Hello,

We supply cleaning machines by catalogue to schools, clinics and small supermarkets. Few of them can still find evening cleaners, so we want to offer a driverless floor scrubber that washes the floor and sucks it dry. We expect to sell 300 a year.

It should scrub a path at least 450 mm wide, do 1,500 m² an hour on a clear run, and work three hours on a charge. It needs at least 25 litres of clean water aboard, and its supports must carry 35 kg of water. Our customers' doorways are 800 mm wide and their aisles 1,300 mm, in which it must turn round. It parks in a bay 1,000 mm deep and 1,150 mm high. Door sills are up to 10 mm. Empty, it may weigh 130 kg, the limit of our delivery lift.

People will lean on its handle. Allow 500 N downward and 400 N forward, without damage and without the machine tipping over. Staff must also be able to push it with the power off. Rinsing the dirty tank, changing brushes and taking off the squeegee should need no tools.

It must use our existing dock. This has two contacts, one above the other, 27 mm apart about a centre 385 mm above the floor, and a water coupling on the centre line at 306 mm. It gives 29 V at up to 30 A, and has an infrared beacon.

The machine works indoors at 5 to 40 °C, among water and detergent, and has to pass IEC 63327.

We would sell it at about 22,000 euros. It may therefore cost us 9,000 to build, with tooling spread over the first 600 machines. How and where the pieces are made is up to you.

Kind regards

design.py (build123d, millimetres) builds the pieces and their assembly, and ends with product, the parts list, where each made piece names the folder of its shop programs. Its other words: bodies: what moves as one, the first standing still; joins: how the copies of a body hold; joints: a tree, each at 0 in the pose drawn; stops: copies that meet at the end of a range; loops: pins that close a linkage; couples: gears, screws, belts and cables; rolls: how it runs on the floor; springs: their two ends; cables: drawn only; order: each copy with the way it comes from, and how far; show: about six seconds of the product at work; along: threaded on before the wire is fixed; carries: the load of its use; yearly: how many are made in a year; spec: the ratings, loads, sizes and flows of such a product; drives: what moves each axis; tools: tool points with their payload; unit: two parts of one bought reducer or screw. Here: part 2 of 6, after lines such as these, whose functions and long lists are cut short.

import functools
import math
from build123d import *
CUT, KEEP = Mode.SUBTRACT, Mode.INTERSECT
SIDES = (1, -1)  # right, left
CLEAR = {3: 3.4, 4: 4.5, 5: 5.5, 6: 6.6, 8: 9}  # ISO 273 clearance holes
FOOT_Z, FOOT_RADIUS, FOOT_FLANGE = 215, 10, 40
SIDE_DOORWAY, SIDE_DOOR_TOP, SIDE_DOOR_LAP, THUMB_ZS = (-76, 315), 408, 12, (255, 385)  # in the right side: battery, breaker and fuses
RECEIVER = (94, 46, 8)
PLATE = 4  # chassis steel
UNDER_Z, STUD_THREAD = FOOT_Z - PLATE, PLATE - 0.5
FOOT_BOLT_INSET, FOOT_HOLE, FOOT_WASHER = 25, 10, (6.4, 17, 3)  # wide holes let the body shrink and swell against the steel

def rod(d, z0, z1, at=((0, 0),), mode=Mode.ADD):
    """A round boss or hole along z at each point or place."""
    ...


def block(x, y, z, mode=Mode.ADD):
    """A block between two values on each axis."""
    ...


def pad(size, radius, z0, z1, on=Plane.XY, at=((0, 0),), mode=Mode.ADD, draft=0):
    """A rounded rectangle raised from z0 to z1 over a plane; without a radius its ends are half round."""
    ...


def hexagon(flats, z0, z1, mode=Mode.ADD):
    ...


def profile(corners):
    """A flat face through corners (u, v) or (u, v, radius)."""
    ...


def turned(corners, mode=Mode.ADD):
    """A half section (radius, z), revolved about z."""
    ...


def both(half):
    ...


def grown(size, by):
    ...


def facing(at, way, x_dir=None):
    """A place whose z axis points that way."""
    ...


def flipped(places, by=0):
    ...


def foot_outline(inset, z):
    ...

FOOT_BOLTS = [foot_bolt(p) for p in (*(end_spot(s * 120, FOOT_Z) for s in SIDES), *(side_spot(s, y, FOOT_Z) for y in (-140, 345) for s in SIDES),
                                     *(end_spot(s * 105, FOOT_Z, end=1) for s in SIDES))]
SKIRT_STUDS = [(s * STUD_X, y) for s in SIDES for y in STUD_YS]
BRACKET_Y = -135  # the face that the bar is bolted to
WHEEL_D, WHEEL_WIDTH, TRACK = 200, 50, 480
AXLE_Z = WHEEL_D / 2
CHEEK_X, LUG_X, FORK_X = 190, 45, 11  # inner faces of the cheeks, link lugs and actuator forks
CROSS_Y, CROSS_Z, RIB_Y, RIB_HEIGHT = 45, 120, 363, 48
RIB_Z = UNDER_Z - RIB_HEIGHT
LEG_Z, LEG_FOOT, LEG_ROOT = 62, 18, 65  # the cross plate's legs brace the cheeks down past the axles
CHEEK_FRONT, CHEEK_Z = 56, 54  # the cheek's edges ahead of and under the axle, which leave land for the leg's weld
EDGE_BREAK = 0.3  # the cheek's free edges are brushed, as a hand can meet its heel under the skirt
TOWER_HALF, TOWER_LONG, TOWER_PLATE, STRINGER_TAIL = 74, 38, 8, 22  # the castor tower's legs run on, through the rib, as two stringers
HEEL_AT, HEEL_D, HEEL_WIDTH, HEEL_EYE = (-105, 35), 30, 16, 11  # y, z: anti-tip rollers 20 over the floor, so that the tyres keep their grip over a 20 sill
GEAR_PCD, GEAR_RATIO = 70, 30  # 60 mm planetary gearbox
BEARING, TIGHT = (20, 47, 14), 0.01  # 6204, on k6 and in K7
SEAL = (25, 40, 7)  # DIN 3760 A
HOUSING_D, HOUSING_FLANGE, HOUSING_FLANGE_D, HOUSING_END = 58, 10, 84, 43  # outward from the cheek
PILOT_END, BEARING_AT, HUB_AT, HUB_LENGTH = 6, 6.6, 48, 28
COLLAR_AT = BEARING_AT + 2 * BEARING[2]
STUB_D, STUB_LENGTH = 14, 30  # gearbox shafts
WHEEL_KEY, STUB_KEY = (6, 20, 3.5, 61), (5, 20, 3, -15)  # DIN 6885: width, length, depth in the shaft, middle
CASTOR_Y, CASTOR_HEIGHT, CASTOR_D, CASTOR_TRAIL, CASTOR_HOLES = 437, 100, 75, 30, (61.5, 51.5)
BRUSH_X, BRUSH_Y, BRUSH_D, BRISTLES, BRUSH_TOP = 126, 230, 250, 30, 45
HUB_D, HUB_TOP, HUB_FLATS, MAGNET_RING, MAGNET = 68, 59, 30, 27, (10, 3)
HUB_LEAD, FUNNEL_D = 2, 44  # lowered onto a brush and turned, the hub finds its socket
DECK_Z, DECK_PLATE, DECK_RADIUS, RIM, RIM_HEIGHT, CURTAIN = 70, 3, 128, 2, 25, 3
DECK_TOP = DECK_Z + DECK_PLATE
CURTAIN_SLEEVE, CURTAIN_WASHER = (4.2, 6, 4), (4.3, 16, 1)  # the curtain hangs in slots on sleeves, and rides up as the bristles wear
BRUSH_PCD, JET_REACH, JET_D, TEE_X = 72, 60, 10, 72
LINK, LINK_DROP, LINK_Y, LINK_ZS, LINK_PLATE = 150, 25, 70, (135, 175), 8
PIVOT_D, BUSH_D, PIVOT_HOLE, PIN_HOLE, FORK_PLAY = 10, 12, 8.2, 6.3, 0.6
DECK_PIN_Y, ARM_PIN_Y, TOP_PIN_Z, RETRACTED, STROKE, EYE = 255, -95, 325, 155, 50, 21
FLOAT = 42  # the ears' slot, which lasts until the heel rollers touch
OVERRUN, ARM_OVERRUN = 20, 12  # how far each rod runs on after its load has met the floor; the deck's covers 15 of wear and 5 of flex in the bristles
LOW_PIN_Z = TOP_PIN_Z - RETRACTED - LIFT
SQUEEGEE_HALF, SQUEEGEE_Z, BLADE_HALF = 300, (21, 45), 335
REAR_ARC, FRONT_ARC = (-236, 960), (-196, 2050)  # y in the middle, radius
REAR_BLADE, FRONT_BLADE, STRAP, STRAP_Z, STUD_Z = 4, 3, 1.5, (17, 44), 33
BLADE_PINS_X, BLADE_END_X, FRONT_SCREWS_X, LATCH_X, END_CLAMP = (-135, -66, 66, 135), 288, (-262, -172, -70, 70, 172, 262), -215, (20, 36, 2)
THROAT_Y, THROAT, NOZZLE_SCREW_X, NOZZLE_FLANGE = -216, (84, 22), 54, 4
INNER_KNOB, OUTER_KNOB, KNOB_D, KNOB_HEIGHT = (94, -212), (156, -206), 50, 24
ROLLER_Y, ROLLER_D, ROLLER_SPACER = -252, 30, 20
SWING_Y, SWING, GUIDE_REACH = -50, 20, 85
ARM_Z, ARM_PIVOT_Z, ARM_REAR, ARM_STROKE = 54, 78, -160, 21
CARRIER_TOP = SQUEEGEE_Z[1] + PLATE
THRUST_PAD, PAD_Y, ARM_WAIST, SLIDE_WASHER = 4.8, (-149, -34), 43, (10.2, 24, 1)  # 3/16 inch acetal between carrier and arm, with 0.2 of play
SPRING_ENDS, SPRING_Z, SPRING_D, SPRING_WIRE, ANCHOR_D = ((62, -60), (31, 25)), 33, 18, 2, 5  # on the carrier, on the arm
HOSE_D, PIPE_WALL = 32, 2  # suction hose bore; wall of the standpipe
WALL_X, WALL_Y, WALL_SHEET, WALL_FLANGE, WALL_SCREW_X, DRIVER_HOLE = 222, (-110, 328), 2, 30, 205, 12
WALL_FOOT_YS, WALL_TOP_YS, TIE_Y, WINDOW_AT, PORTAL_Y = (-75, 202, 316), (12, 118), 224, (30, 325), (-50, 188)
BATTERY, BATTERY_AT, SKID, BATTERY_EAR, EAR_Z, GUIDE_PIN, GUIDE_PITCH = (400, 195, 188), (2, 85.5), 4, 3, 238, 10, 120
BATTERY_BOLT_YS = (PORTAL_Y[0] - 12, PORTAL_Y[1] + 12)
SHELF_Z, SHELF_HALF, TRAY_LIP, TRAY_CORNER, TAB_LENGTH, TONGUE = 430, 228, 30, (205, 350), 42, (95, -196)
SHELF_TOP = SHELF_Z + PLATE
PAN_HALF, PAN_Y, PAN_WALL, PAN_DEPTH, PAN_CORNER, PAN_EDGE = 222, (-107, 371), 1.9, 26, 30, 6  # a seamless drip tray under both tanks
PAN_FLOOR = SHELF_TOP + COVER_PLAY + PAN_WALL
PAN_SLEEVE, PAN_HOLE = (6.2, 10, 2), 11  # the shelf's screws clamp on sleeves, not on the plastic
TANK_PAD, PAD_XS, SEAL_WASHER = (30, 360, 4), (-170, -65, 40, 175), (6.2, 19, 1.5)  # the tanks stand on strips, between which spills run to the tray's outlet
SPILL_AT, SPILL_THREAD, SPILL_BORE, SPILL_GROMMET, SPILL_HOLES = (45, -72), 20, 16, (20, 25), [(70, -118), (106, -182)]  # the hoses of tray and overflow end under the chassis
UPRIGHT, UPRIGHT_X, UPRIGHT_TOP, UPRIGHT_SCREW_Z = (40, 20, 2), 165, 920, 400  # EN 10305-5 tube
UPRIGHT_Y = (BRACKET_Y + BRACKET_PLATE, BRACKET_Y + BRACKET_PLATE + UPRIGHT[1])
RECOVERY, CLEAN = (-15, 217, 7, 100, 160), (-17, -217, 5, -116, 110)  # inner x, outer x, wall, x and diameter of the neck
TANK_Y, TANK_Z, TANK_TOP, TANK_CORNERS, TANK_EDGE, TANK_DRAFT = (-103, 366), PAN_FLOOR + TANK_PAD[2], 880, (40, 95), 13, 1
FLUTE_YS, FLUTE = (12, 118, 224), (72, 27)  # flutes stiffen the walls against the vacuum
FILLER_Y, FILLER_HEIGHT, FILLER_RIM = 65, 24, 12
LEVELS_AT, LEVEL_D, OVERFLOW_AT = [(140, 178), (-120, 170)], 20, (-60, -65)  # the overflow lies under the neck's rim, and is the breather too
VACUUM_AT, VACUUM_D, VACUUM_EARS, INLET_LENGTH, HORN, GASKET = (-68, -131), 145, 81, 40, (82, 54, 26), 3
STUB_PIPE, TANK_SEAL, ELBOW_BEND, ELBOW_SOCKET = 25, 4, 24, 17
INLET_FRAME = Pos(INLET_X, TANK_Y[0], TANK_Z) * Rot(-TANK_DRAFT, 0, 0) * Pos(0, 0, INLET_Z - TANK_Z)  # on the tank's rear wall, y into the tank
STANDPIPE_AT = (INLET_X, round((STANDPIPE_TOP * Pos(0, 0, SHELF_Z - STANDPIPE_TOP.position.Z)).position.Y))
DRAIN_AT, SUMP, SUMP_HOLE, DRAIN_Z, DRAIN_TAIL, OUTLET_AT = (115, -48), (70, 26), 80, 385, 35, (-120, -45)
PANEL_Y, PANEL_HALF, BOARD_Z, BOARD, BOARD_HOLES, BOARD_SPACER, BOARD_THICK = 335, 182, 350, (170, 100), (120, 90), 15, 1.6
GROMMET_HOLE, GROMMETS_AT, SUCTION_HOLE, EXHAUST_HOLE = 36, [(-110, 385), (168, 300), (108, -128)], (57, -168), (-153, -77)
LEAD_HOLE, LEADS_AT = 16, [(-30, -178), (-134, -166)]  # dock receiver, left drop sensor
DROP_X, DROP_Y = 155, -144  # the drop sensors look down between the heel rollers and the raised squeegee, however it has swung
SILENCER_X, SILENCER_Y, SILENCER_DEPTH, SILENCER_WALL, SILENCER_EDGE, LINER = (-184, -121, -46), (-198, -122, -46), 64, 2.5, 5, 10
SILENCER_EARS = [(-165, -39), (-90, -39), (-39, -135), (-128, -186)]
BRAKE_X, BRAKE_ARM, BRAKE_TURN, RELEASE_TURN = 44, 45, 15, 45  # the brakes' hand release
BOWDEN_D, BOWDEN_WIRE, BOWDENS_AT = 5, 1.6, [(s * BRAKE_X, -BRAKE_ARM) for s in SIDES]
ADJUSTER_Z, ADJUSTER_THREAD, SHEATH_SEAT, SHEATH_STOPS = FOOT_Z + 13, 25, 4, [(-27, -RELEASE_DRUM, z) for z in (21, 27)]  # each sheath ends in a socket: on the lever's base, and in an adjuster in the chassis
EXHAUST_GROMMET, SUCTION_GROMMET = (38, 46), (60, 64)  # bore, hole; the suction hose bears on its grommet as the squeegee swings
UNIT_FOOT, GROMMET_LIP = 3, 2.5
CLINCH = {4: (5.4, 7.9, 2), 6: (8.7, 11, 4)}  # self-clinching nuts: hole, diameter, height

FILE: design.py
def upright(x):
    """The place of a flat piece that stands across x: its own x and y lie along y and z."""
    return Plane.YZ.offset(x).location


def pair_at(x, thick=PLATE):
    return [upright(x), upright(-x - thick)]


def grid(size, at=(0, 0)):
    return [(at[0] + i * size[0] / 2, at[1] + j * size[1] / 2) for i in SIDES for j in SIDES]


def circle_of(radius, count, start=0):
    return [(radius * math.cos(a), radius * math.sin(a)) for a in (math.radians(start + 360 * k / count) for k in range(count))]


def on_top(points, z):
    return [Pos(x, y, z) for x, y in points]


def beneath(points, z):
    return flipped(on_top(points, z))


def across(x, y, z):
    """A place on each side, z pointing outward."""
    return [facing((s * x, y, z), (s, 0, 0)) for s in SIDES]


def folded(line, thick, radius):
    """The section of a sheet bent square along a line, with the metal to its left."""
    points = [Vector(*p) for p in line]
    ways = [(b - a).normalized() for a, b in zip(points, points[1:])]
    lefts = [Vector(-w.Y, w.X) * thick for w in ways]
    near, far = [line[0]], [tuple(points[0] + lefts[0])[:2]]
    for k, p in enumerate(points[1:-1]):
        outside = ways[k].cross(ways[k + 1]).Z > 0
        near.append((p.X, p.Y, radius + thick * outside))
        far.append((*tuple(p + lefts[k] + lefts[k + 1])[:2], radius + thick * (not outside)))
    return profile(near + [line[-1], tuple(points[-1] + lefts[-1])[:2]] + far[::-1])


# Bought units on two-hole feet: place, size
INNER_X, UNITS_Y, BRACKET_UNIT_X, BRACKET_UNIT_Z = WALL_X - WALL_SHEET, 255, 118, 912
UNITS = {"driver": (Pos(85, 245, SHELF_Z) * Rot(180, 0, 0), (110, 74, 55)),
         "computer": (Pos(-80, 245, SHELF_Z) * Rot(180, 0, 0), (140, 90, 42)),
         "contactor": (Pos(85, 305, FOOT_Z), (50, 46, 55)),
         "second contactor": (Pos(-60, 305, FOOT_Z), (50, 46, 55)),
         "precharge": (Pos(-145, 300, FOOT_Z), (50, 22, 16)),
         "breaker": (facing((INNER_X, UNITS_Y, 310), (-1, 0, 0)), (60, 36, 55)),
         "fuses": (facing((INNER_X, UNITS_Y, 354), (-1, 0, 0)), (70, 44, 24)),
         "isolator": (facing((INNER_X, UNITS_Y, 399), (-1, 0, 0)), (70, 38, 24)),
         "scanner": (Pos(0, 425, FOOT_Z), (60, 60, 26)),
         "right drop": (Pos(DROP_X, DROP_Y, UNDER_Z) * Rot(180, 0, 0), (32, 20, 24)),
         "left drop": (Pos(-DROP_X, DROP_Y, UNDER_Z) * Rot(180, 0, 0), (32, 20, 24)),
         "pump": (Pos(114, -72, FOOT_Z), (124, 60, 10)),
         "valve": (Pos(112, -36, UNDER_Z) * Rot(180, 0, 0), (40, 36, 42)),
         "converter": (facing((-INNER_X, UNITS_Y, 380), (1, 0, 0)), (90, 70, 32)),
         "relay": (facing((-INNER_X, UNITS_Y, 305), (1, 0, 0)), (90, 45, 60)),
         "release": (facing((BRACKET_UNIT_X, UPRIGHT_Y[0], BRACKET_UNIT_Z), (0, 1, 0), (0, 0, 1)), (36, 30, 20)),
         "sounder": (facing((-BRACKET_UNIT_X, BRACKET_Y, BRACKET_UNIT_Z), (0, -1, 0), (0, 0, 1)), (36, 28, 20))}


def unit_holes(name):
    return [(s * (UNITS[name][1][0] / 2 + 7), 0) for s in SIDES]


def unit_screws(*names):
    return [UNITS[name][0] * place for name in names for place in on_top(unit_holes(name), UNIT_FOOT)]


AXLES = across(CHEEK_X + PLATE, 0, AXLE_Z)
GEAR_HOLES = circle_of(GEAR_PCD / 2, 4, 45)
BRUSHES = [Pos(s * BRUSH_X, BRUSH_Y) for s in SIDES]
BRUSH_HOLES = circle_of(BRUSH_PCD / 2, 4, 45)
JETS = [(s * BRUSH_X, BRUSH_Y - JET_REACH) for s in SIDES]
TEE_AT = (TEE_X, BRUSH_Y - JET_REACH)
CHASSIS_SCREWS = unit_screws("contactor", "second contactor", "precharge", "pump", "valve", "scanner", "right drop", "left drop")
RECEIVER_AT, RECEIVER_HOLES = (0, -222), [(s * 25, 18) for s in SIDES]
RECEIVER_SCREWS = [Pos(*RECEIVER_AT) * p for p in beneath(RECEIVER_HOLES, UNDER_Z - RECEIVER[2])]
WALL_FEET, WALL_TOPS = ([(s * WALL_SCREW_X, y) for s in SIDES for y in ys] for ys in (WALL_FOOT_YS, (*WALL_TOP_YS, TIE_Y)))
TIES = [(s * WALL_SCREW_X, TIE_Y) for s in SIDES]
PANEL_FEET = [(x, PANEL_Y + 15) for x in (-160, -110, 110, 160)]
BATTERY_BOLTS = [facing((WALL_X, y, EAR_Z), (1, 0, 0)) for y in BATTERY_BOLT_YS]
UPRIGHT_SCREWS = [facing((s * UPRIGHT_X, UPRIGHT_Y[0], UPRIGHT_SCREW_Z), (0, -1, 0)) for s in SIDES]
EAR_START = 100
VACUUM_HOLES = circle_of(VACUUM_EARS, 3, EAR_START)
VACUUM_BOLTS = [(VACUUM_AT[0] + x, VACUUM_AT[1] + y) for x, y in VACUUM_HOLES]


# ---------------------------------------------------------------- chassis, MIG welded
def make_chassis_plate():
    with BuildPart() as plate:
        extrude(foot_outline(FOOT_RADIUS + 1, UNDER_Z), PLATE, dir=(0, 0, 1))
        through = (UNDER_Z, FOOT_Z)
        rod(100, *through, BRUSHES, CUT)  # the brush motors rise through the plate
        pad((124, 118), 12, *through, at=[(0, 224)], mode=CUT)  # links and deck actuator
        pad((50, 92), 15, *through, at=[(0, ARM_PIN_Y + 19)], mode=CUT)  # squeegee actuator
        rod(SUCTION_GROMMET[1], *through, [SUCTION_HOLE], CUT)
        rod(GROMMET_HOLE, *through, GROMMETS_AT, CUT)
        rod(EXHAUST_GROMMET[1], *through, [EXHAUST_HOLE], CUT)
        rod(LEAD_HOLE, *through, LEADS_AT, CUT)
        rod(SPILL_GROMMET[1], *through, SPILL_HOLES, CUT)
        rod(6, *through, BOWDENS_AT, CUT)  # the brake cables' adjusters
        rod(4, *through, SILENCER_EARS, CUT)
        rod(FOOT_HOLE, *through, FOOT_BOLTS, CUT)
        rod(5, *through, SKIRT_STUDS, CUT)
        rod(CLINCH[6][0], *through, WALL_FEET + PANEL_FEET, CUT)
        rod(4, -20, 0, CHASSIS_SCREWS + RECEIVER_SCREWS, CUT)
    return plate.part


def make_cheek(brushed=True):
    back, sole = (v - HEEL_EYE for v in HEEL_AT)
    with BuildPart() as cheek:
        extrude(profile([(-150, UNDER_Z), (-150, 188, 8), (-84, 160, 20), (back, sole, 10), (back + 32, sole, 12), (-36, CHEEK_Z, 20), (CHEEK_FRONT, CHEEK_Z, 10),
                         (CHEEK_FRONT, 150, 15), (RIB_Y + 6, RIB_Z - 2, 15), (410, 190, 8), (410, UNDER_Z)]), PLATE)
        if brushed:
            chamfer(cheek.edges().filter_by(Plane.XY).filter_by(lambda edge: edge.center().Y < UNDER_Z - 1), EDGE_BREAK)
        rod(PIVOT_HOLE, 0, PLATE, [HEEL_AT], CUT)
        rod(BEARING[1] + 0.2, 0, PLATE, [(0, AXLE_Z)], CUT)
        rod(CLEAR[5], 0, PLATE, [(u, AXLE_Z + v) for u, v in GEAR_HOLES], CUT)
        rod(18, 0, PLATE, [(LINK_Y, LINK_ZS[1])], CUT)  # the key reaches the upper link's screw
    return cheek.part


def make_cross_plate():
    half = [(CHEEK_X, UNDER_Z), (CHEEK_X, LEG_Z), (CHEEK_X - LEG_FOOT, LEG_Z, 6), (CHEEK_X - LEG_ROOT, CROSS_Z, 25)]
    with BuildPart() as plate:
        extrude(profile(half + [(-c[0], *c[1:]) for c in half[::-1]]), PLATE)
        pad((90, 40), 0, 0, PLATE, at=[(s * 120, (CROSS_Z + UNDER_Z) / 2) for s in SIDES], mode=CUT)
    return plate.part


def make_front_rib():
    with BuildPart() as rib:  # leads the castor's load into the cheeks
        block(both(CHEEK_X), (RIB_Z, UNDER_Z), (0, PLATE))
    return rib.part


def make_stringer():
    tail, head = UNDER_Z - STRINGER_TAIL, RIB_Y - PLATE
    with BuildPart() as stringer:  # a blow on the castor is taken as a couple between rib and cross plate
        extrude(profile([(CROSS_Y, UNDER_Z), (CROSS_Y, tail), (LINK_Y + 20, tail), (head, RIB_Z), (head, UNDER_Z)]), PLATE)
    return stringer.part


def make_link_lug():
    with BuildPart() as lug:
        extrude(profile([(CROSS_Y, UNDER_Z), (CROSS_Y, CROSS_Z), (LINK_Y - 13, ARM_PIVOT_Z - 12, 10), (LINK_Y + 14, ARM_PIVOT_Z - 12, 10), (LINK_Y + 14, UNDER_Z)]), PLATE)
        rod(PIVOT_HOLE, 0, PLATE, [(LINK_Y, z) for z in (ARM_PIVOT_Z, *LINK_ZS)], CUT)
    return lug.part


def make_actuator_post():
    foot = FOOT_Z - TOP_PIN_Z
    with BuildPart() as post:
        extrude(profile([(-10, -10, 8), (33, -10, 6), (33, foot), (70, foot), (60, 15, 20), (-10, 11, 8)]), PLATE)
        rod(PIN_HOLE, 0, PLATE, mode=CUT)
    return post.part


def make_castor_tower():
    half, long, high, rib = TOWER_HALF, TOWER_LONG, UNDER_Z - CASTOR_HEIGHT, RIB_Y - CASTOR_Y
    with BuildPart() as tower:
        extrude(Plane.XZ * folded([(-half, high), (-half, 0), (half, 0), (half, high)], TOWER_PLATE, 10), -rib, both=True)
        # the legs reach back to the rib as gussets, and lean away from the skirt in front
        extrude(Plane.YZ * profile([(-long, 0), (long, 0), (long, 40), (0, high), (rib, high), (rib, high - RIB_HEIGHT), (-long, 40, 6)]), half, both=True, mode=KEEP)
        rod(CLEAR[8], 0, TOWER_PLATE, grid(CASTOR_HOLES), CUT)
    return tower.part


def silencer_plan(inset, mouth):
    (outer, step, inner), (_, middle, front), r = SILENCER_X, SILENCER_Y, 14 - inset
    return profile([(outer + inset, front - inset, r), (inner - inset, front - inset, r + 20), (inner - inset, mouth), (step + inset, mouth),
                    (step + inset, middle + inset, 6 + inset), (outer + inset, middle + inset, r)])


def silencer_hump(wall):
    mouth = SILENCER_Y[0]
    with BuildPart() as hump:
        extrude(Plane.XY.offset(wall - SILENCER_DEPTH) * silencer_plan(wall + 1, mouth - 20), SILENCER_DEPTH - wall, taper=-1)
        fillet(hump.edges().group_by(Axis.Z)[0].filter_by(lambda edge: edge.center().Y > mouth), SILENCER_EDGE - wall)
        split(bisect_by=Plane((0, mouth, 0), z_dir=Vector(0, 1, 0).rotate(Axis.X, 3)))
    return hump.part


def make_silencer():
    """The exhaust strikes the lined floor, turns twice and leaves level, against the rear skirt, behind the blades. The chassis plate is its lid."""
    with BuildPart() as box:
        add(silencer_hump(0))
        pad((17, 17), 3, 0, -UNIT_FOOT, at=SILENCER_EARS, draft=1)
        add(silencer_hump(SILENCER_WALL), mode=CUT)
        rod(CLEAR[4], -UNIT_FOOT, 0, SILENCER_EARS, CUT)
    return box.part


def make_silencer_liner():
    with BuildPart() as liner:
        extrude(silencer_plan(SILENCER_EDGE + 1, SILENCER_Y[0] + 20), LINER, dir=(0, 0, 1))
    return liner.part


def make_cable_adjuster():
    with BuildPart() as adjuster:
        hexagon(8, 0, SHEATH_SEAT + 8)
        rod(6, -ADJUSTER_THREAD, 0)
        rod(BOWDEN_D + 0.2, SHEATH_SEAT, SHEATH_SEAT + 8, mode=CUT)
        rod(BOWDEN_WIRE + 0.8, -ADJUSTER_THREAD, SHEATH_SEAT, mode=CUT)
    return adjuster.part


# ---------------------------------------------------------------- traction; z runs outward from the cheek
def make_bearing_housing():
    seat, lip = (BEARING[1] - TIGHT) / 2, SEAL[1] / 2
    with BuildPart() as housing:
        turned([(seat + 0.5, 0), (HOUSING_FLANGE_D / 2, 0), (HOUSING_FLANGE_D / 2, HOUSING_FLANGE), (HOUSING_D / 2, HOUSING_FLANGE), (HOUSING_D / 2, HOUSING_END - 1),
                (HOUSING_D / 2 - 1, HOUSING_END), (lip + 0.5, HOUSING_END), (lip, HOUSING_END - 0.5), (lip, COLLAR_AT), (seat, COLLAR_AT), (seat, 0.5)])
        rod(CLEAR[5], 0, HOUSING_FLANGE, GEAR_HOLES, CUT)
    return housing.part


SHAFT_END, SLIP, CLIP_GROOVE, SHAFT_TAP = HUB_AT + HUB_LENGTH - 0.5, 0.03, (19, 1.3), 20  # DIN 471 groove


def make_wheel_shaft():
    stub, journal, collar, seat = (STUB_D - SLIP) / 2, (BEARING[0] + TIGHT) / 2, SEAL[0] / 2, (BEARING[0] - SLIP) / 2
    groove, edge = CLIP_GROOVE[0] / 2, BEARING_AT - CLIP_GROOVE[1]
    with BuildPart() as shaft:
        turned([(0, -STUB_LENGTH), (stub - 1, -STUB_LENGTH), (stub, 1 - STUB_LENGTH), (stub, 0), (journal - 1, 0), (journal, 1), (journal, edge), (groove, edge),
                (groove, BEARING_AT), (journal, BEARING_AT), (journal, COLLAR_AT), (collar - 0.5, COLLAR_AT), (collar, COLLAR_AT + 1), (collar, HUB_AT), (seat, HUB_AT),
                (seat, SHAFT_END - 1), (seat - 1, SHAFT_END), (0, SHAFT_END)])
        for (wide, long, deep, at), d in ((WHEEL_KEY, BEARING[0]), (STUB_KEY, STUB_D)):
            pad((long, wide), 0, d / 2 - deep, d, Plane((0, 0, at), (0, 0, 1), (1, 0, 0)), mode=CUT)
        rod(8, SHAFT_END - SHAFT_TAP, SHAFT_END, mode=CUT)
    return shaft.part


def make_key(key, d):
    wide, long, deep, at = key
    with BuildPart() as bar:
        pad((long, wide), 0, d / 2 - deep, d / 2 - deep + wide, Plane((0, 0, at), (0, 0, 1), (1, 0, 0)))
    return bar.part


def keyed_bore(d, key, z0, z1):
    rod(d, z0, z1, mode=CUT)
    block((0, d / 2 + key[0] - key[2] + 0.3), both(key[0] / 2), (z0, z1), CUT)


def make_ring(bore, d, length, edge=0):
    with BuildPart() as ring:
        rod(d, 0, length)
        if bore:
            rod(bore, 0, length, mode=CUT)
        if edge:
            chamfer(ring.edges().filter_by(GeomType.CIRCLE), edge)
    return ring.part


def make_circlip():
    with BuildPart() as clip:
        add(make_ring(CLIP_GROOVE[0], 24.5, 1.2))
        block((0, 15), both(1.5), (0, 2), CUT)
    return clip.part


TREAD = tuple(TRACK / 2 - CHEEK_X - PLATE + s for s in both(WHEEL_WIDTH / 2))
WHEEL_RIM = WHEEL_D / 2 - 14


def make_wheel_centre():
    inner, outer = TREAD
    with BuildPart() as wheel:
        turned([(0, HUB_AT), (20, HUB_AT), (22, outer - 13, 4), (WHEEL_RIM - 7, outer - 13, 6), (WHEEL_RIM - 5, inner), (WHEEL_RIM, inner), (WHEEL_RIM, outer),
                (WHEEL_RIM - 6, outer), (WHEEL_RIM - 8, outer - 6), (22, outer - 6, 4), (20, HUB_AT + HUB_LENGTH), (0, HUB_AT + HUB_LENGTH)])
        rod(26, inner, outer, circle_of(50, 6), CUT)
        keyed_bore(BEARING[0], WHEEL_KEY, HUB_AT, HUB_AT + HUB_LENGTH)
    return wheel.part


def make_tyre():
    with BuildPart() as tyre:
        turned([(WHEEL_RIM, TREAD[0]), (WHEEL_D / 2, TREAD[0], 6), (WHEEL_D / 2, TREAD[1], 6), (WHEEL_RIM, TREAD[1])])
    return tyre.part


OUTPUT_END, GEARBOX_END, MOTOR_END, BRAKE_END, ENCODER_END = -36, -66, -136, -164, -182


def make_gearbox():
    with BuildPart() as box:
        pad((62, 62), 6, -PLATE - 14, -PLATE)
        rod(60, GEARBOX_END, -PLATE)
        rod(BEARING[1] - 0.05, -PLATE, PILOT_END)  # the pilot also keeps the bearings in
        rod(40, -2, PILOT_END, mode=CUT)
        rod(26.1, OUTPUT_END - 0.1, 0, mode=CUT)
        rod(48, OUTPUT_END - 0.1, OUTPUT_END + 8.1, mode=CUT)
        rod(12.1, GEARBOX_END, 0, mode=CUT)
        rod(5, -PLATE - 14, -PLATE, GEAR_HOLES, CUT)
    return box.part


def make_gearbox_output():
    with BuildPart() as output:
        rod(26, OUTPUT_END, -3)
        rod(46, OUTPUT_END, OUTPUT_END + 8)  # planet carrier
        keyed_bore(STUB_D, STUB_KEY, -STUB_LENGTH - 2, 0)
    return output.part


def make_traction_stator():
    with BuildPart() as stator:
        pad((60, 60), 14, MOTOR_END, GEARBOX_END)
        rod(31, MOTOR_END + 7.9, GEARBOX_END - 7.9, mode=CUT)
        rod(12.1, MOTOR_END, GEARBOX_END, mode=CUT)
    return stator.part


def make_traction_rotor():
    with BuildPart() as rotor:
        rod(12, ENCODER_END + 4, OUTPUT_END - 0.5)
        rod(30, MOTOR_END + 8, GEARBOX_END - 8)
    return rotor.part


RELEASE_AT = BRAKE_X - CHEEK_X - PLATE


def make_traction_brake():
    with BuildPart() as brake:
        turned([(6.05, BRAKE_END), (28, BRAKE_END), (28, RELEASE_AT - 2), (24, RELEASE_AT - 2), (24, RELEASE_AT + 2), (28, RELEASE_AT + 2), (28, MOTOR_END), (6.05, MOTOR_END)])
    return brake.part


def make_brake_arm():
    faces = grown(both(1.9), RELEASE_AT)
    with BuildPart() as arm:  # turned, it lifts the armature off the disc; the brake's springs turn it back
        rod(56, *faces)
        pad((BRAKE_ARM + 12, 12), 0, *faces, at=[(-BRAKE_ARM / 2, 0)])
        rod(48.1, *faces, mode=CUT)
        rod(5, *faces, [(-BRAKE_ARM, 0)], CUT)  # the wire's barrel nipple lies here
        rod(BOWDEN_WIRE + 0.4, *both(6), [facing((-BRAKE_ARM, 0, RELEASE_AT), (0, 1, 0))], CUT)
    return arm.part


def make_encoder():
    with BuildPart() as encoder:
        turned([(0, ENCODER_END), (22, ENCODER_END, 3), (22, BRAKE_END), (6.1, BRAKE_END), (6.1, ENCODER_END + 3), (0, ENCODER_END + 3)])
    return encoder.part


CASTOR_AXLE = facing((0, -CASTOR_TRAIL, CASTOR_D / 2 - CASTOR_HEIGHT), (1, 0, 0))
CASTOR_SHEET = 2.5


def make_castor_plate():
    with BuildPart() as plate:
        pad((77, 67), 6, -CASTOR_SHEET, 0)
        rod(8.4, -CASTOR_SHEET, 0, grid(CASTOR_HOLES), CUT)
        turned([(0, -1), (18, -1), (23, -6.9), (5, -6.9), (5, -14.1), (7.5, -14.1), (5, -16.5), (0, -16.5)])  # upper race and king pin
    return plate.part


def make_castor_fork():
    _, y, z = CASTOR_AXLE.position
    with BuildPart() as fork:
        extrude(Plane.YZ * profile([(25, -11.5), (-25, -11.5), (y - 14, z - 10, 9), (y + 8, z - 10, 9)]), 18.5, both=True)
        block(both(16), both(60), (-90, -14), CUT)
        rod(50, -11.5, -7)
        rod(10.1, -15, 0, mode=CUT)
        rod(8, -23, 23, [CASTOR_AXLE])
        for s in SIDES:
            rod(14, s * 18.5, s * 23, [CASTOR_AXLE])
    return fork.part


def make_castor_wheel():
    half = [(4.05, 15.8), (9, 15.8), (9, 5), (26, 5), (28, 12.5), (CASTOR_D / 2, 12.5, 4)]
    with BuildPart() as wheel:
        turned(half + [(c[0], -c[1], *c[2:]) for c in half[::-1]])
    return wheel.part


# ---------------------------------------------------------------- brush deck
def make_deck_plate():
    with BuildPart() as plate:
        pad((2 * (BRUSH_X + DECK_RADIUS), 2 * DECK_RADIUS), 0, DECK_Z, DECK_TOP, at=[(0, BRUSH_Y)])
        rod(40.3, DECK_Z, DECK_TOP, BRUSHES, CUT)  # the gearmotors' pilots
        rod(CLEAR[6], DECK_Z, DECK_TOP, [b * Pos(*p) for b in BRUSHES for p in BRUSH_HOLES], CUT)
        rod(JET_D, DECK_Z, DECK_TOP, [*JETS, TEE_AT], CUT)
    return plate.part


def curtain_spots(radius):
    z = DECK_Z - 15
    return [facing((45, s * radius, z), (0, s, 0)) for s in SIDES] + [Pos(BRUSH_X, 0) * Rot(0, 0, a) * facing((radius, 0, z), (1, 0, 0)) for a in (-65, 0, 65)]


def horseshoe(radius, thick, z0, z1):
    """One half of a strip round the deck."""
    for r, mode in ((radius + thick, Mode.ADD), (radius, CUT)):
        pad((2 * (BRUSH_X + r), 2 * r), 0, z0, z1, mode=mode)
    block((-300, 0.5), both(200), (z0, z1), CUT)


def make_deck_rim():
    with BuildPart() as rim:
        horseshoe(DECK_RADIUS - RIM, RIM, DECK_Z - RIM_HEIGHT, DECK_Z)
        rod(CLEAR[4], -1, RIM + 1, curtain_spots(DECK_RADIUS - RIM), CUT)
    return rim.part


def make_splash_curtain():
    slot = CURTAIN_SLEEVE[1] + 0.5
    with BuildPart() as curtain:
        horseshoe(DECK_RADIUS + 0.5, CURTAIN, 3, DECK_Z - 2)
        for place in curtain_spots(DECK_RADIUS):
            pad((OVERRUN + CURTAIN_SLEEVE[1], slot), 0, -1, CURTAIN + 2, Plane(place.position, (0, 0, -1), Plane(place).z_dir), [(OVERRUN / 2, 0)], CUT)
    return curtain.part


def make_deck_mast():
    top = LINK_ZS[1] - LINK_DROP + 12
    with BuildPart() as mast:
        extrude(profile([(-38, DECK_TOP), (34, DECK_TOP), (12, top, 10), (-12, top, 10)]), PLATE)
        rod(PIVOT_HOLE, 0, PLATE, [(0, z - LINK_DROP) for z in LINK_ZS], CUT)
    return mast.part


def ear(foot):
    """The actuator's pin lifts at the top of a slot; at work it stands in the middle, and the load follows the floor."""
    extrude(profile([(-20, foot - LOW_PIN_Z), (20, foot - LOW_PIN_Z), (10, 11, 8), (-10, 11, 8)]), PLATE)
    pad((FLOAT + PIN_HOLE, PIN_HOLE), 0, 0, PLATE, Plane.XY.rotated((0, 0, 90)), [(-FLOAT / 2, 0)], CUT)


def make_deck_ear():
    with BuildPart() as lug:
        ear(DECK_TOP)
    return lug.part


def make_arm_ear():
    with BuildPart() as lug:
        ear(ARM_Z + PLATE)
    return lug.part


def make_link():
    with BuildPart() as link:
        pad((LINK + 22, 22), 0, 0, LINK_PLATE, at=[(LINK / 2, 0)])
        rod(BUSH_D, 0, LINK_PLATE, [(0, 0), (LINK, 0)], CUT)
    return link.part


def make_bush(length):
    bore = PIVOT_D / 2 + 0.03
    with BuildPart() as bush:
        turned([(bore, 0.1), (9, 0.1), (9, 1), (BUSH_D / 2, 1), (BUSH_D / 2, length - 0.6), (BUSH_D / 2 - 0.3, length - 0.1), (bore, length - 0.1)])
    return bush.part


MAGNETS_AT = circle_of(MAGNET_RING, 3, 30)


def make_brush_hub():
    with BuildPart() as hub:
        hexagon(HUB_FLATS, BRISTLES, BRUSH_TOP)
        chamfer(hub.edges().group_by(Axis.Z)[0], HUB_LEAD)
        rod(HUB_D, BRUSH_TOP, HUB_TOP)
        keyed_bore(STUB_D, STUB_KEY, BRISTLES, HUB_TOP)
        rod(MAGNET[0] + 0.1, BRUSH_TOP, BRUSH_TOP + MAGNET[1], MAGNETS_AT, CUT)
    return hub.part


BRUSH_MOTOR_TOP = DECK_TOP + 160


def make_brush_motor():
    with BuildPart() as motor:
        turned([(0, DECK_Z), (20, DECK_Z), (20, DECK_TOP), (45, DECK_TOP), (45, DECK_TOP + 55, 5), (38, DECK_TOP + 55), (38, BRUSH_MOTOR_TOP - 25),
                (40, BRUSH_MOTOR_TOP - 25), (40, BRUSH_MOTOR_TOP, 6), (0, BRUSH_MOTOR_TOP)])
        rod(20.1, DECK_Z, DECK_TOP + 40.1, mode=CUT)
        rod(56, DECK_TOP + 19.9, DECK_TOP + 32.1, mode=CUT)
        rod(6, DECK_TOP, DECK_TOP + 14, BRUSH_HOLES, CUT)
    return motor.part


def make_brush_shaft():
    with BuildPart() as shaft:
        rod(20, HUB_TOP, DECK_TOP + 40)
        rod(54, DECK_TOP + 20, DECK_TOP + 32)  # output gear
        rod(STUB_D - SLIP, BRISTLES + 0.5, HUB_TOP)
        with Locations((0, 0, BRUSH_TOP - STUB_KEY[3])):
            add(make_key(STUB_KEY, STUB_D), mode=CUT)
        rod(5, BRISTLES, BRISTLES + 15, mode=CUT)
    return shaft.part


def make_brush_disc():
    with BuildPart() as disc:
        turned([(0, BRISTLES), (BRUSH_D / 2 - 4, BRISTLES), (BRUSH_D / 2 - 4, BRUSH_TOP - 5), (JET_REACH + 11, BRUSH_TOP), (JET_REACH + 6, BRUSH_TOP - 8),
                (JET_REACH - 6, BRUSH_TOP - 8), (JET_REACH - 11, BRUSH_TOP), (0, BRUSH_TOP)])  # a gutter catches the water
        rod(9, BRISTLES, BRUSH_TOP, circle_of(JET_REACH, 8), CUT)
        hexagon(HUB_FLATS + 0.3, BRISTLES, BRUSH_TOP, CUT)
        with Locations((0, 0, BRUSH_TOP - 2)):
            add(make_ring(0, HUB_D, 2), mode=CUT)
        turned([(0, BRUSH_TOP - 2), (FUNNEL_D / 2, BRUSH_TOP - 2), (HUB_FLATS / 2 - 1, BRUSH_TOP - 6), (0, BRUSH_TOP - 6)], CUT)
    return disc.part


def make_bristles():
    with BuildPart() as tufts:
        turned([(JET_REACH + 14, 0), (BRUSH_D / 2, 0), (BRUSH_D / 2 - 8, BRISTLES), (JET_REACH + 10, BRISTLES)])
        with Locations((0, 0, BRISTLES / 2 - 2)), PolarLocations(BRUSH_D / 2 - 25, 24):
            Box(80, 5, BRISTLES, mode=CUT)
    return tufts.part


BARB_Z = DECK_TOP + 12


def barb(d, z, lead=-3):
    turned([(0, z + lead), (d / 2, z + lead), (d / 2 + 0.5, z), (0, z)])


def water_fitting(ways):
    """A snap-in deck fitting with a hose barb each way."""
    rod(16, DECK_TOP, BARB_Z + 7)
    rod(JET_D, DECK_Z - 10, DECK_TOP)
    barb(JET_D, DECK_Z - 0.2)
    barbs = [facing((0, 0, BARB_Z), way) for way in ways]
    rod(9, 0, 22, barbs)
    rod(5, -2, 22, barbs, CUT)


def make_water_jet():
    with BuildPart() as jet:
        water_fitting([(-1, 0, 0)])
        rod(6, DECK_Z - 10, BARB_Z + 3, mode=CUT)
    return jet.part


def make_water_tee():
    with BuildPart() as tee:
        water_fitting([(-1, 0, 0), (1, 0, 0)])
        rod(9, BARB_Z + 7, BARB_Z + 22)
        rod(6, BARB_Z - 3, BARB_Z + 22, mode=CUT)
    return tee.part


def make_actuator():
    with BuildPart() as housing:
        pad((82, 44), 0, 14, 44, at=[(-19, 0)])  # gearbox
        rod(34, 44, 102, [(-38, 0)])  # motor
        rod(33, 44, RETRACTED - 18)
        block(both(10), both(EYE / 2), (0, 14))
        rod(20, *both(EYE / 2), [Rot(90, 0, 0)])
        rod(6.1, *both(FORK_X), [Rot(90, 0, 0)], CUT)
        rod(20.2, 44, RETRACTED, mode=CUT)
    return housing.part


def make_actuator_rod():
    with BuildPart() as ram:
        turned([(0, 44), (10, 44), (10, RETRACTED + 8), (8, RETRACTED + 10), (0, RETRACTED + 10)])
        rod(6.1, *both(FORK_X), [Pos(0, 0, RETRACTED) * Rot(90, 0, 0)], CUT)
    return ram.part


# ---------------------------------------------------------------- squeegee
def arc_spot(arc, x, off=0, z=STUD_Z):
    """A place on the bar's curved face, or off behind it; z points to the rear."""
    y, radius = arc
    return Pos(0, y + radius, z) * Rot(0, 0, math.degrees(math.asin(x / radius))) * facing((0, -radius - off, 0), (0, -1, 0))


def arc_strip(arc, offs, xs, zs):
    with BuildSketch(Plane.XY.offset(zs[0])) as plan:
        with BuildLine():
            near, far = [ThreePointArc(*[arc_spot(arc, x, off, 0).position for x in (xs[0], sum(xs) / 2, xs[1])]) for off in offs]
            Line(near @ 0, far @ 0)
            Line(near @ 1, far @ 1)
        make_face()
    extrude(plan.sketch, zs[1] - zs[0], dir=(0, 0, 1))


BLADE_PINS = [arc_spot(REAR_ARC, x) for x in BLADE_PINS_X]
BLADE_ENDS = [arc_spot(REAR_ARC, s * BLADE_END_X) for s in SIDES]
FRONT_STUDS = flipped([arc_spot(FRONT_ARC, x) for x in FRONT_SCREWS_X])
INNER_KNOBS, OUTER_KNOBS = ([(s * x, y) for s in SIDES] for x, y in (INNER_KNOB, OUTER_KNOB))
NOZZLE_SCREWS = [(s * NOZZLE_SCREW_X, THROAT_Y) for s in SIDES]
ROLLERS = [(s * OUTER_KNOB[0], ROLLER_Y) for s in SIDES]
SHORT_ANCHORS, LONG_ANCHORS = ([(s * x, y) for s in SIDES] for x, y in SPRING_ENDS)
BLADE_PIN, BLADE_PIN_DEPTH = (6, 16), 10


def make_squeegee_bar():
    with BuildPart() as bar:
        with BuildSketch(Plane.XY.offset(SQUEEGEE_Z[0])):
            with BuildLine():
                rear, front = [ThreePointArc(*[arc_spot(arc, x, 0, 0).position for x in (-SQUEEGEE_HALF, 0, SQUEEGEE_HALF)]) for arc in (REAR_ARC, FRONT_ARC)]
                Line(rear @ 0, front @ 0)
                Line(rear @ 1, front @ 1)
            make_face()
        extrude(amount=SQUEEGEE_Z[1] - SQUEEGEE_Z[0], dir=(0, 0, 1))
        pad(THROAT, 0, *SQUEEGEE_Z, at=[(0, THROAT_Y)], mode=CUT)
        rod(8, *SQUEEGEE_Z, INNER_KNOBS + OUTER_KNOBS, CUT)
        rod(5, *SQUEEGEE_Z, NOZZLE_SCREWS, CUT)
        rod(BLADE_PIN[0], -BLADE_PIN_DEPTH - 1, 1, BLADE_PINS, CUT)
        with Locations(*flipped(BLADE_PINS, BLADE_PIN_DEPTH + 1)):
            Cone(BLADE_PIN[0] / 2, 0, 0.3 * BLADE_PIN[0], align=(Align.CENTER, Align.CENTER, Align.MIN), mode=CUT)  # drill point
        rod(5, -20, 1, BLADE_ENDS, CUT)
        rod(4, -10, 1, FRONT_STUDS, CUT)
    return bar.part


def make_rear_blade():
    with BuildPart() as blade:  # drawn unbent; its lip trails on the floor in use
        arc_strip(REAR_ARC, (0, REAR_BLADE), both(BLADE_HALF), (0, SQUEEGEE_Z[1]))
        rod(CLEAR[6], -1, 6, BLADE_PINS + BLADE_ENDS, CUT)
    return blade.part


def make_front_blade():
    with BuildPart() as blade:
        arc_strip(FRONT_ARC, (-FRONT_BLADE, 0), both(BLADE_HALF), (0, SQUEEGEE_Z[1]))
        rod(CLEAR[4], -1, 6, FRONT_STUDS, CUT)
        with Locations(*[arc_spot(FRONT_ARC, x, 0, 0) for x in range(-245, 246, 70)]):
            Box(6, 16, 10, mode=CUT)  # notches let the water in
    return blade.part


def make_long_band():
    with BuildPart() as band:
        arc_strip(REAR_ARC, (REAR_BLADE, REAR_BLADE + STRAP), (LATCH_X + 2, SQUEEGEE_HALF - 2), STRAP_Z)
        rod(CLEAR[6], 0, 8, BLADE_PINS + BLADE_ENDS[:1], CUT)
    return band.part


def make_short_band():
    with BuildPart() as band:
        arc_strip(REAR_ARC, (REAR_BLADE, REAR_BLADE + STRAP), (2 - SQUEEGEE_HALF, LATCH_X - 2), STRAP_Z)
        rod(CLEAR[6], 0, 8, BLADE_ENDS[1:], CUT)
    return band.part


def make_front_band():
    with BuildPart() as band:
        arc_strip(FRONT_ARC, (-FRONT_BLADE - STRAP, -FRONT_BLADE), both(SQUEEGEE_HALF - 2), STRAP_Z)
        rod(CLEAR[4], 0, 8, FRONT_STUDS, CUT)
    return band.part


def make_end_clamp():
    with BuildPart() as clamp:
        pad(END_CLAMP[:2], 3, 0, END_CLAMP[2], at=[(0, SQUEEGEE_Z[1] - STUD_Z - END_CLAMP[1] / 2)])
        rod(CLEAR[5], 0, END_CLAMP[2], mode=CUT)
    return clamp.part

def make_latch():
    with BuildPart() as latch:
        block((-12, 12), both(7), (0, 4))
        extrude(Plane.XZ * profile([(-28, 6), (-10, 3), (12, 3), (12, 9, 3), (-10, 9), (-28, 7.5)]), 8, both=True)  # lever
        pad((42, 21), 4, 2.5, 5, at=[(21, 0)])  # bail
        block((13, 39.5), both(8), (2, 6), CUT)
    return latch.part


def make_latch_catch():
    with BuildPart() as catch:
        extrude(Plane.XZ * profile([(-7, 0), (12, 0), (12, 1.5), (-1, 1.5), (-1, 6.5), (1.2, 6.5), (1.2, 8), (-4, 8)]), 6, both=True)
    return catch.part


SPIGOT = Plane((2, THROAT_Y + 1, 74), z_dir=(0.35, 0.25, 0.9), x_dir=(0.9, 0, -0.35))


def make_suction_nozzle():
    top, wall = SQUEEGEE_Z[1] + NOZZLE_FLANGE, 2.5
    with BuildPart() as nozzle:
        pad((2 * NOZZLE_SCREW_X + 14, 34), 10, SQUEEGEE_Z[1], top, at=[(0, THROAT_Y)])
        for mouth, d, mode in ((grown(THROAT, 9), HOSE_D, Mode.ADD), (THROAT, HOSE_D - 2 * wall, CUT)):
            with BuildSketch(Plane.XY.offset(top)), Locations((0, THROAT_Y)):
                SlotOverall(*mouth)
            with BuildSketch(SPIGOT):
                SlotOverall(d + 6, d + 1)
            loft(mode=mode)
            rod(d, 0, 25, [SPIGOT.location], mode)
        pad(THROAT, 0, SQUEEGEE_Z[1], top, at=[(0, THROAT_Y)], mode=CUT)
        with Locations(SPIGOT.location):
            add(make_ring(HOSE_D - 2 * wall, HOSE_D + 8, 3))  # the hose's cuff stops here
        rod(CLEAR[5], SQUEEGEE_Z[1], top, NOZZLE_SCREWS, CUT)
    return nozzle.part


def make_carrier():
    half = [(44, SWING_Y + 18, 12), (72, SWING_Y, 8), (72, SWING_Y - 20, 8), (46, -90, 15), (50, -150, 20), (114, -188, 12), (114, -230, 5), (72, -230, 5), (66, -186, 10)]
    with BuildPart() as carrier:
        extrude(Pos(0, 0, SQUEEGEE_Z[1]) * profile(half + [(-x, y, r) for x, y, r in half[::-1]]), PLATE)
        with BuildSketch(Plane.XY.offset(SQUEEGEE_Z[1])):
            SlotArc(guide_arc(), PIVOT_D + 0.3)  # its ends stop the swing
            with Locations(*[(x, y - 15) for x, y in INNER_KNOBS]):
                SlotCenterToCenter(30, CLEAR[8], rotation=90)  # open slots: the bar pulls out if it is caught
        extrude(amount=PLATE, mode=CUT)
        rod(BUSH_D, SQUEEGEE_Z[1], CARRIER_TOP, [(0, SWING_Y)], CUT)
        rod(ANCHOR_D, SQUEEGEE_Z[1], CARRIER_TOP, SHORT_ANCHORS, CUT)
    return carrier.part


def guide_arc():
    return Edge.make_circle(GUIDE_REACH, Plane((0, SWING_Y)), 270 - SWING, 270 + SWING)


def make_lift_arm():
    half, front, top = LUG_X + 2 * PLATE + 1 + FORK_PLAY, LINK_Y + 16, ARM_PIVOT_Z + 15
    with BuildPart() as arm:
        extrude(Plane.XZ.offset(-LINK_Y) * folded([(-half, top), (-half, ARM_Z), (half, ARM_Z), (half, top)], PLATE, 5), front - LINK_Y, both=True)  # fork
        fillet(arm.edges().filter_by(Axis.X).group_by(Axis.Z)[-1], 10)
        extrude(Plane.YZ * folded([(ARM_REAR, 102), (ARM_REAR, ARM_Z), (front, ARM_Z)], PLATE, 5), ARM_WAIST, both=True)
        pad((110, 24), 4, -ARM_REAR - PLATE, -ARM_REAR, Plane.XZ, [(0, 90)])  # hose guard
        rod(BUSH_D, -PLATE, 0, across(half, LINK_Y, ARM_PIVOT_Z), CUT)
        rod(PIVOT_HOLE, ARM_Z, ARM_Z + PLATE, [(0, SWING_Y), (0, SWING_Y - GUIDE_REACH)], CUT)
        rod(ANCHOR_D, ARM_Z, ARM_Z + PLATE, LONG_ANCHORS, CUT)
    return arm.part


def make_thrust_pad():
    with BuildPart() as plate:  # takes the squeegee's roll and pitch at its edges, so that the bush only centres it
        pad((2 * ARM_WAIST, PAD_Y[1] - PAD_Y[0]), 8, 0, THRUST_PAD, at=[(0, sum(PAD_Y) / 2)])
        rod(BUSH_D + 0.4, 0, THRUST_PAD, [(0, SWING_Y)], CUT)
        rod(PIVOT_D + 0.3, 0, THRUST_PAD, [(0, SWING_Y - GUIDE_REACH)], CUT)
    return plate.part


SPRING_LENGTH = round(math.dist(*SPRING_ENDS) - ANCHOR_D, 1)
SPRINGS = [facing((*rear, SPRING_Z), tuple(Vector(front) - Vector(rear)), (0, 0, 1)) * Pos(0, 0, ANCHOR_D / 2) for rear, front in zip(SHORT_ANCHORS, LONG_ANCHORS)]


def make_centring_spring():
    return make_ring(SPRING_D - 2 * SPRING_WIRE, SPRING_D, SPRING_LENGTH)


def make_spring_anchor(reach):
    with BuildPart() as anchor:
        rod(ANCHOR_D, -PLATE, reach + 7)
        hexagon(8, 0, 2.5)
        rod(SPRING_WIRE + 0.5, *both(ANCHOR_D), [Pos(0, 0, reach) * Rot(0, 90, 0)], CUT)
    return anchor.part


def make_roller_arm():
    reach = OUTER_KNOB[1] - ROLLER_Y
    with BuildPart() as arm:
        extrude(profile([(-22, 14, 8), (22, 14, 8), (22, -12, 8), (11, -reach - 12, 9), (-11, -reach - 12, 9), (-22, -12, 8)]), PLATE)
        rod(CLEAR[8], 0, PLATE, [(0, 0), (0, -reach)], CUT)
    return arm.part


ROLLER_AXLE = facing((0, 0, ROLLER_D / 2), (1, 0, 0))
ROLLER_ARM_Z = SQUEEGEE_Z[1] + ROLLER_SPACER
ROLLER_STEM = (42, ROLLER_ARM_Z + 12)  # its two nuts set how far the blades bend, about 3


def make_roller_fork():
    with BuildPart() as fork:
        extrude(Plane.YZ * profile([(-9, 36), (-6, 9, 5), (6, 9, 5), (9, 36)]), 9, both=True)
        block(both(6.7), both(10), (0, 33), CUT)
        rod(5, -10, 10, [ROLLER_AXLE])
        hexagon(13, 36, ROLLER_STEM[0])
        rod(8, *ROLLER_STEM)
    return fork.part


def make_star_knob(stud):
    r = KNOB_D / 2
    wing = [(8, 4), (r, 10, 6), (r, KNOB_HEIGHT, 2), (r - 6, KNOB_HEIGHT, 2), (r - 11, 14, 4)]
    with BuildPart() as knob:  # a crown of four upturned wings
        turned([(0, 0), (9, 0), (14, 9), (14, 15, 3), (0, 15)])
        for plane in (Plane.XZ, Plane.YZ):
            extrude(plane * profile(wing + [(-c[0], *c[1:]) for c in wing[::-1]]), 4, both=True)
        rod(8, -stud, 0)
    return knob.part


# ---------------------------------------------------------------- bay, tanks and plumbing
def bay_wall(side, units):
    lip = WALL_X - WALL_FLANGE
    line = [(side * x, z) for x, z in ((lip, FOOT_Z), (WALL_X, FOOT_Z), (WALL_X, SHELF_Z), (lip, SHELF_Z))][::side]
    extrude(Plane.XZ.offset(-WALL_Y[1]) * folded(line, WALL_SHEET, WALL_SHEET), WALL_Y[1] - WALL_Y[0])
    rod(CLEAR[6], FOOT_Z, FOOT_Z + WALL_SHEET, WALL_FEET, CUT)
    rod(DRIVER_HOLE, SHELF_Z - WALL_SHEET, SHELF_Z, WALL_FEET, CUT)  # the driver reaches the foot screws through the top flange
    rod(CLINCH[6][0], SHELF_Z - WALL_SHEET, SHELF_Z, WALL_TOPS, CUT)
    rod(CLINCH[4][0], -10, 0, unit_screws(*units), CUT)


PANEL_CUT = (54, 24)  # the fuses' lid and the isolator's plugs face the side door


def make_right_wall():
    with BuildPart() as wall:
        bay_wall(1, ("breaker", "fuses", "isolator"))
        pad((PORTAL_Y[1] - PORTAL_Y[0], 2 * (SIDE_DOOR_TOP - FOOT_Z)), 6, 0, WALL_X, Plane.YZ, [(sum(PORTAL_Y) / 2, FOOT_Z)], CUT)  # the battery slides through
        rod(16, -WALL_SHEET, 0, [UNITS["breaker"][0]], CUT)
        for name in ("fuses", "isolator"):
            pad(PANEL_CUT, 4, -WALL_SHEET, 0, Plane(UNITS[name][0]), mode=CUT)
        rod(CLINCH[6][0], -WALL_SHEET, 0, BATTERY_BOLTS, CUT)
    return wall.part


def make_left_wall():
    with BuildPart() as wall:
        bay_wall(-1, ("converter", "relay"))
        pad((200, 140), 25, -WALL_X, 0, Plane.YZ, [WINDOW_AT], CUT)
        rod(6.5, -WALL_X, 0, [upright(0) * Pos(*p) for p in grid((230, 70), WINDOW_AT)], CUT)  # for the harness's push-in ties
        rod(GUIDE_PIN + 0.5, -WALL_X, 0, [upright(0) * Pos(BATTERY_AT[1] + s * GUIDE_PITCH / 2, EAR_Z) for s in SIDES], CUT)
    return wall.part


def make_shelf():
    """It carries the drip tray and the tanks over battery and electrics. Two tabs tie it to the uprights."""
    rear, top, tab = PAN_Y[0], SHELF_Z + TRAY_LIP, UPRIGHT[0] / 2 - 1
    with BuildPart() as shelf:
        extrude(Plane.XZ.offset(-TRAY_CORNER[1]) * folded([(-SHELF_HALF, top), (-SHELF_HALF, SHELF_Z), (SHELF_HALF, SHELF_Z), (SHELF_HALF, top)], PLATE, 5), TRAY_CORNER[1] - rear)
        front = PAN_Y[1] + 2 + PLATE
        extrude(Plane.YZ * folded([(0, SHELF_Z), (front, SHELF_Z), (front, top)], PLATE, 5), TRAY_CORNER[0], both=True)
        left = tab + PLATE - UPRIGHT_X
        extrude(Pos(0, 0, SHELF_Z) * profile([(left, rear), (left, TONGUE[1], 12), (*TONGUE, 30), (TONGUE[0], rear)]), PLATE)  # carries the vacuum motor and stays the standpipe
        for x in both(UPRIGHT_X):
            block(grown(both(tab + PLATE), x), (rear, rear + 12), (SHELF_Z, SHELF_TOP), CUT)  # bend reliefs
            extrude(Plane.YZ.offset(x) * folded([(0, SHELF_TOP), (UPRIGHT_Y[1], SHELF_TOP), (UPRIGHT_Y[1], SHELF_Z - TAB_LENGTH)], PLATE, 5), tab, both=True)
        through = (SHELF_Z, SHELF_TOP)
        rod(CLINCH[6][0], -UPRIGHT[1] - PLATE, 0, UPRIGHT_SCREWS, CUT)
        rod(CLEAR[6], *through, WALL_TOPS, CUT)
        rod(6, *through, VACUUM_BOLTS, CUT)
        rod(4, -UNIT_FOOT - PLATE, 0, unit_screws("driver", "computer"), CUT)
        rod(HOSE_D + 6, *through, [VACUUM_AT], CUT)
        rod(HOSE_D + 2 * TANK_SEAL, *through, [STANDPIPE_AT], CUT)
        rod(SUMP_HOLE, *through, [DRAIN_AT], CUT)
        rod(SPILL_THREAD + 0.5, *through, [SPILL_AT], CUT)
    return shelf.part


PAN = Pos(0, 0, PAN_FLOOR - PAN_WALL) * Rot(0, 180, 0)  # it is drawn as it is formed, floor up


def pan_hump(wall):
    with BuildPart() as hump:
        pad((2 * (PAN_HALF - wall), PAN_Y[1] - PAN_Y[0] - 2 * wall), PAN_CORNER - wall, -wall, -PAN_DEPTH - 20, at=[(0, sum(PAN_Y) / 2)], draft=-3)
        fillet(hump.edges().group_by(Axis.Z)[-1], PAN_EDGE - wall)
    return hump.part


def make_drip_tray():
    with BuildPart() as tray:  # every hole in it is sealed: by a washer, the sump's grommet or the outlet's flange
        add(pan_hump(0))
        add(pan_hump(PAN_WALL), mode=CUT)
        split(bisect_by=Plane.XY.offset(-PAN_DEPTH))
        for d, points in ((PAN_HOLE, WALL_TOPS), (SUMP_HOLE, [DRAIN_AT]), (SPILL_THREAD + 0.5, [SPILL_AT])):
            rod(d, -PAN_WALL, 0, [(-x, y) for x, y in points], CUT)
    return tray.part


def make_tank_pad():
    with BuildPart() as strip:
        pad(TANK_PAD[:2], 5, 0, TANK_PAD[2])
    return strip.part


SPILL_NECK, SPILL_TAIL = 14, 36


def make_tray_outlet():
    bore, tail, neck = SPILL_BORE / 2 - 1, SPILL_BORE / 2, SPILL_THREAD / 2
    with BuildPart() as outlet:
        turned([(bore, 1), (neck + 5, 1), (neck + 5, 0), (neck, 0), (neck, -SPILL_NECK), (tail, -SPILL_NECK), (tail, -SPILL_TAIL), (bore, -SPILL_TAIL)])
    return outlet.part


def round_boss(tank, at, d, z0, z1, wall):
    """A neck or sump, rounded at its root and its end."""
    rod(d - 2 * wall, z0, z1, [at])
    for z, radius in ((z0, 5 + wall), (z1, 9 - wall)):
        fillet(tank.edges().filter_by(GeomType.CIRCLE).filter_by(lambda e: abs(e.radius - d / 2 + wall) < 0.01 and (e.arc_center - (*at, z)).length < 0.01), radius)


@functools.cache
def tank_solid(sizes, wall):
    """A tank as it leaves the mould, which parts round its foot, or the room inside its wall."""
    inner, outer, _, neck_x, neck_d = sizes
    (rear, front), out = TANK_Y, math.copysign(1, outer)

    def flutes(x, inward):
        return [corner for y in FLUTE_YS for corner in ((x, y - FLUTE[0] / 2, 30), (x + inward * FLUTE[1], y, 20), (x, y + FLUTE[0] / 2, 30))]
    small, large = TANK_CORNERS
    with BuildPart() as tank:
        with BuildSketch(Plane.XY.offset(TANK_Z + wall)):
            add(profile([(outer, rear, small), *flutes(outer, -out), (outer, front, large), (inner, front, small), *flutes(inner, out)[::-1], (inner, rear, small)]))
            if wall:
                offset(amount=-wall)
        extrude(amount=TANK_TOP - TANK_Z - 2 * wall, dir=(0, 0, 1), taper=TANK_DRAFT)
        fillet(tank.faces().filter_by(Plane.XY).edges(), TANK_EDGE - wall)
        round_boss(tank, (neck_x, FILLER_Y), neck_d, TANK_TOP - wall, TANK_TOP + FILLER_HEIGHT - wall, wall)
        if sizes == RECOVERY:  # the drain leaves from a sump under the floor
            round_boss(tank, DRAIN_AT, SUMP[0], TANK_Z + wall, TANK_Z + wall - SUMP[1], wall)
    return tank.part


def tank_shell(sizes, level_at):
    _, _, wall, neck_x, neck_d = sizes
    add(tank_solid(sizes, 0))
    add(tank_solid(sizes, wall), mode=CUT)
    rod(neck_d - 2 * FILLER_RIM, TANK_TOP, TANK_TOP + FILLER_HEIGHT, [(neck_x, FILLER_Y)], CUT)
    rod(LEVEL_D + 2 * TANK_SEAL, TANK_TOP - wall, TANK_TOP, [level_at], CUT)


RECOVERY_WALL, CLEAN_WALL, SUMP_Z = RECOVERY[2], CLEAN[2], TANK_Z - SUMP[1]
INLET, KEY_REACH = INLET_FRAME * facing((0, 0, 0), (0, -1, 0)), RECOVERY[4] / 2 - FILLER_RIM - 2.5
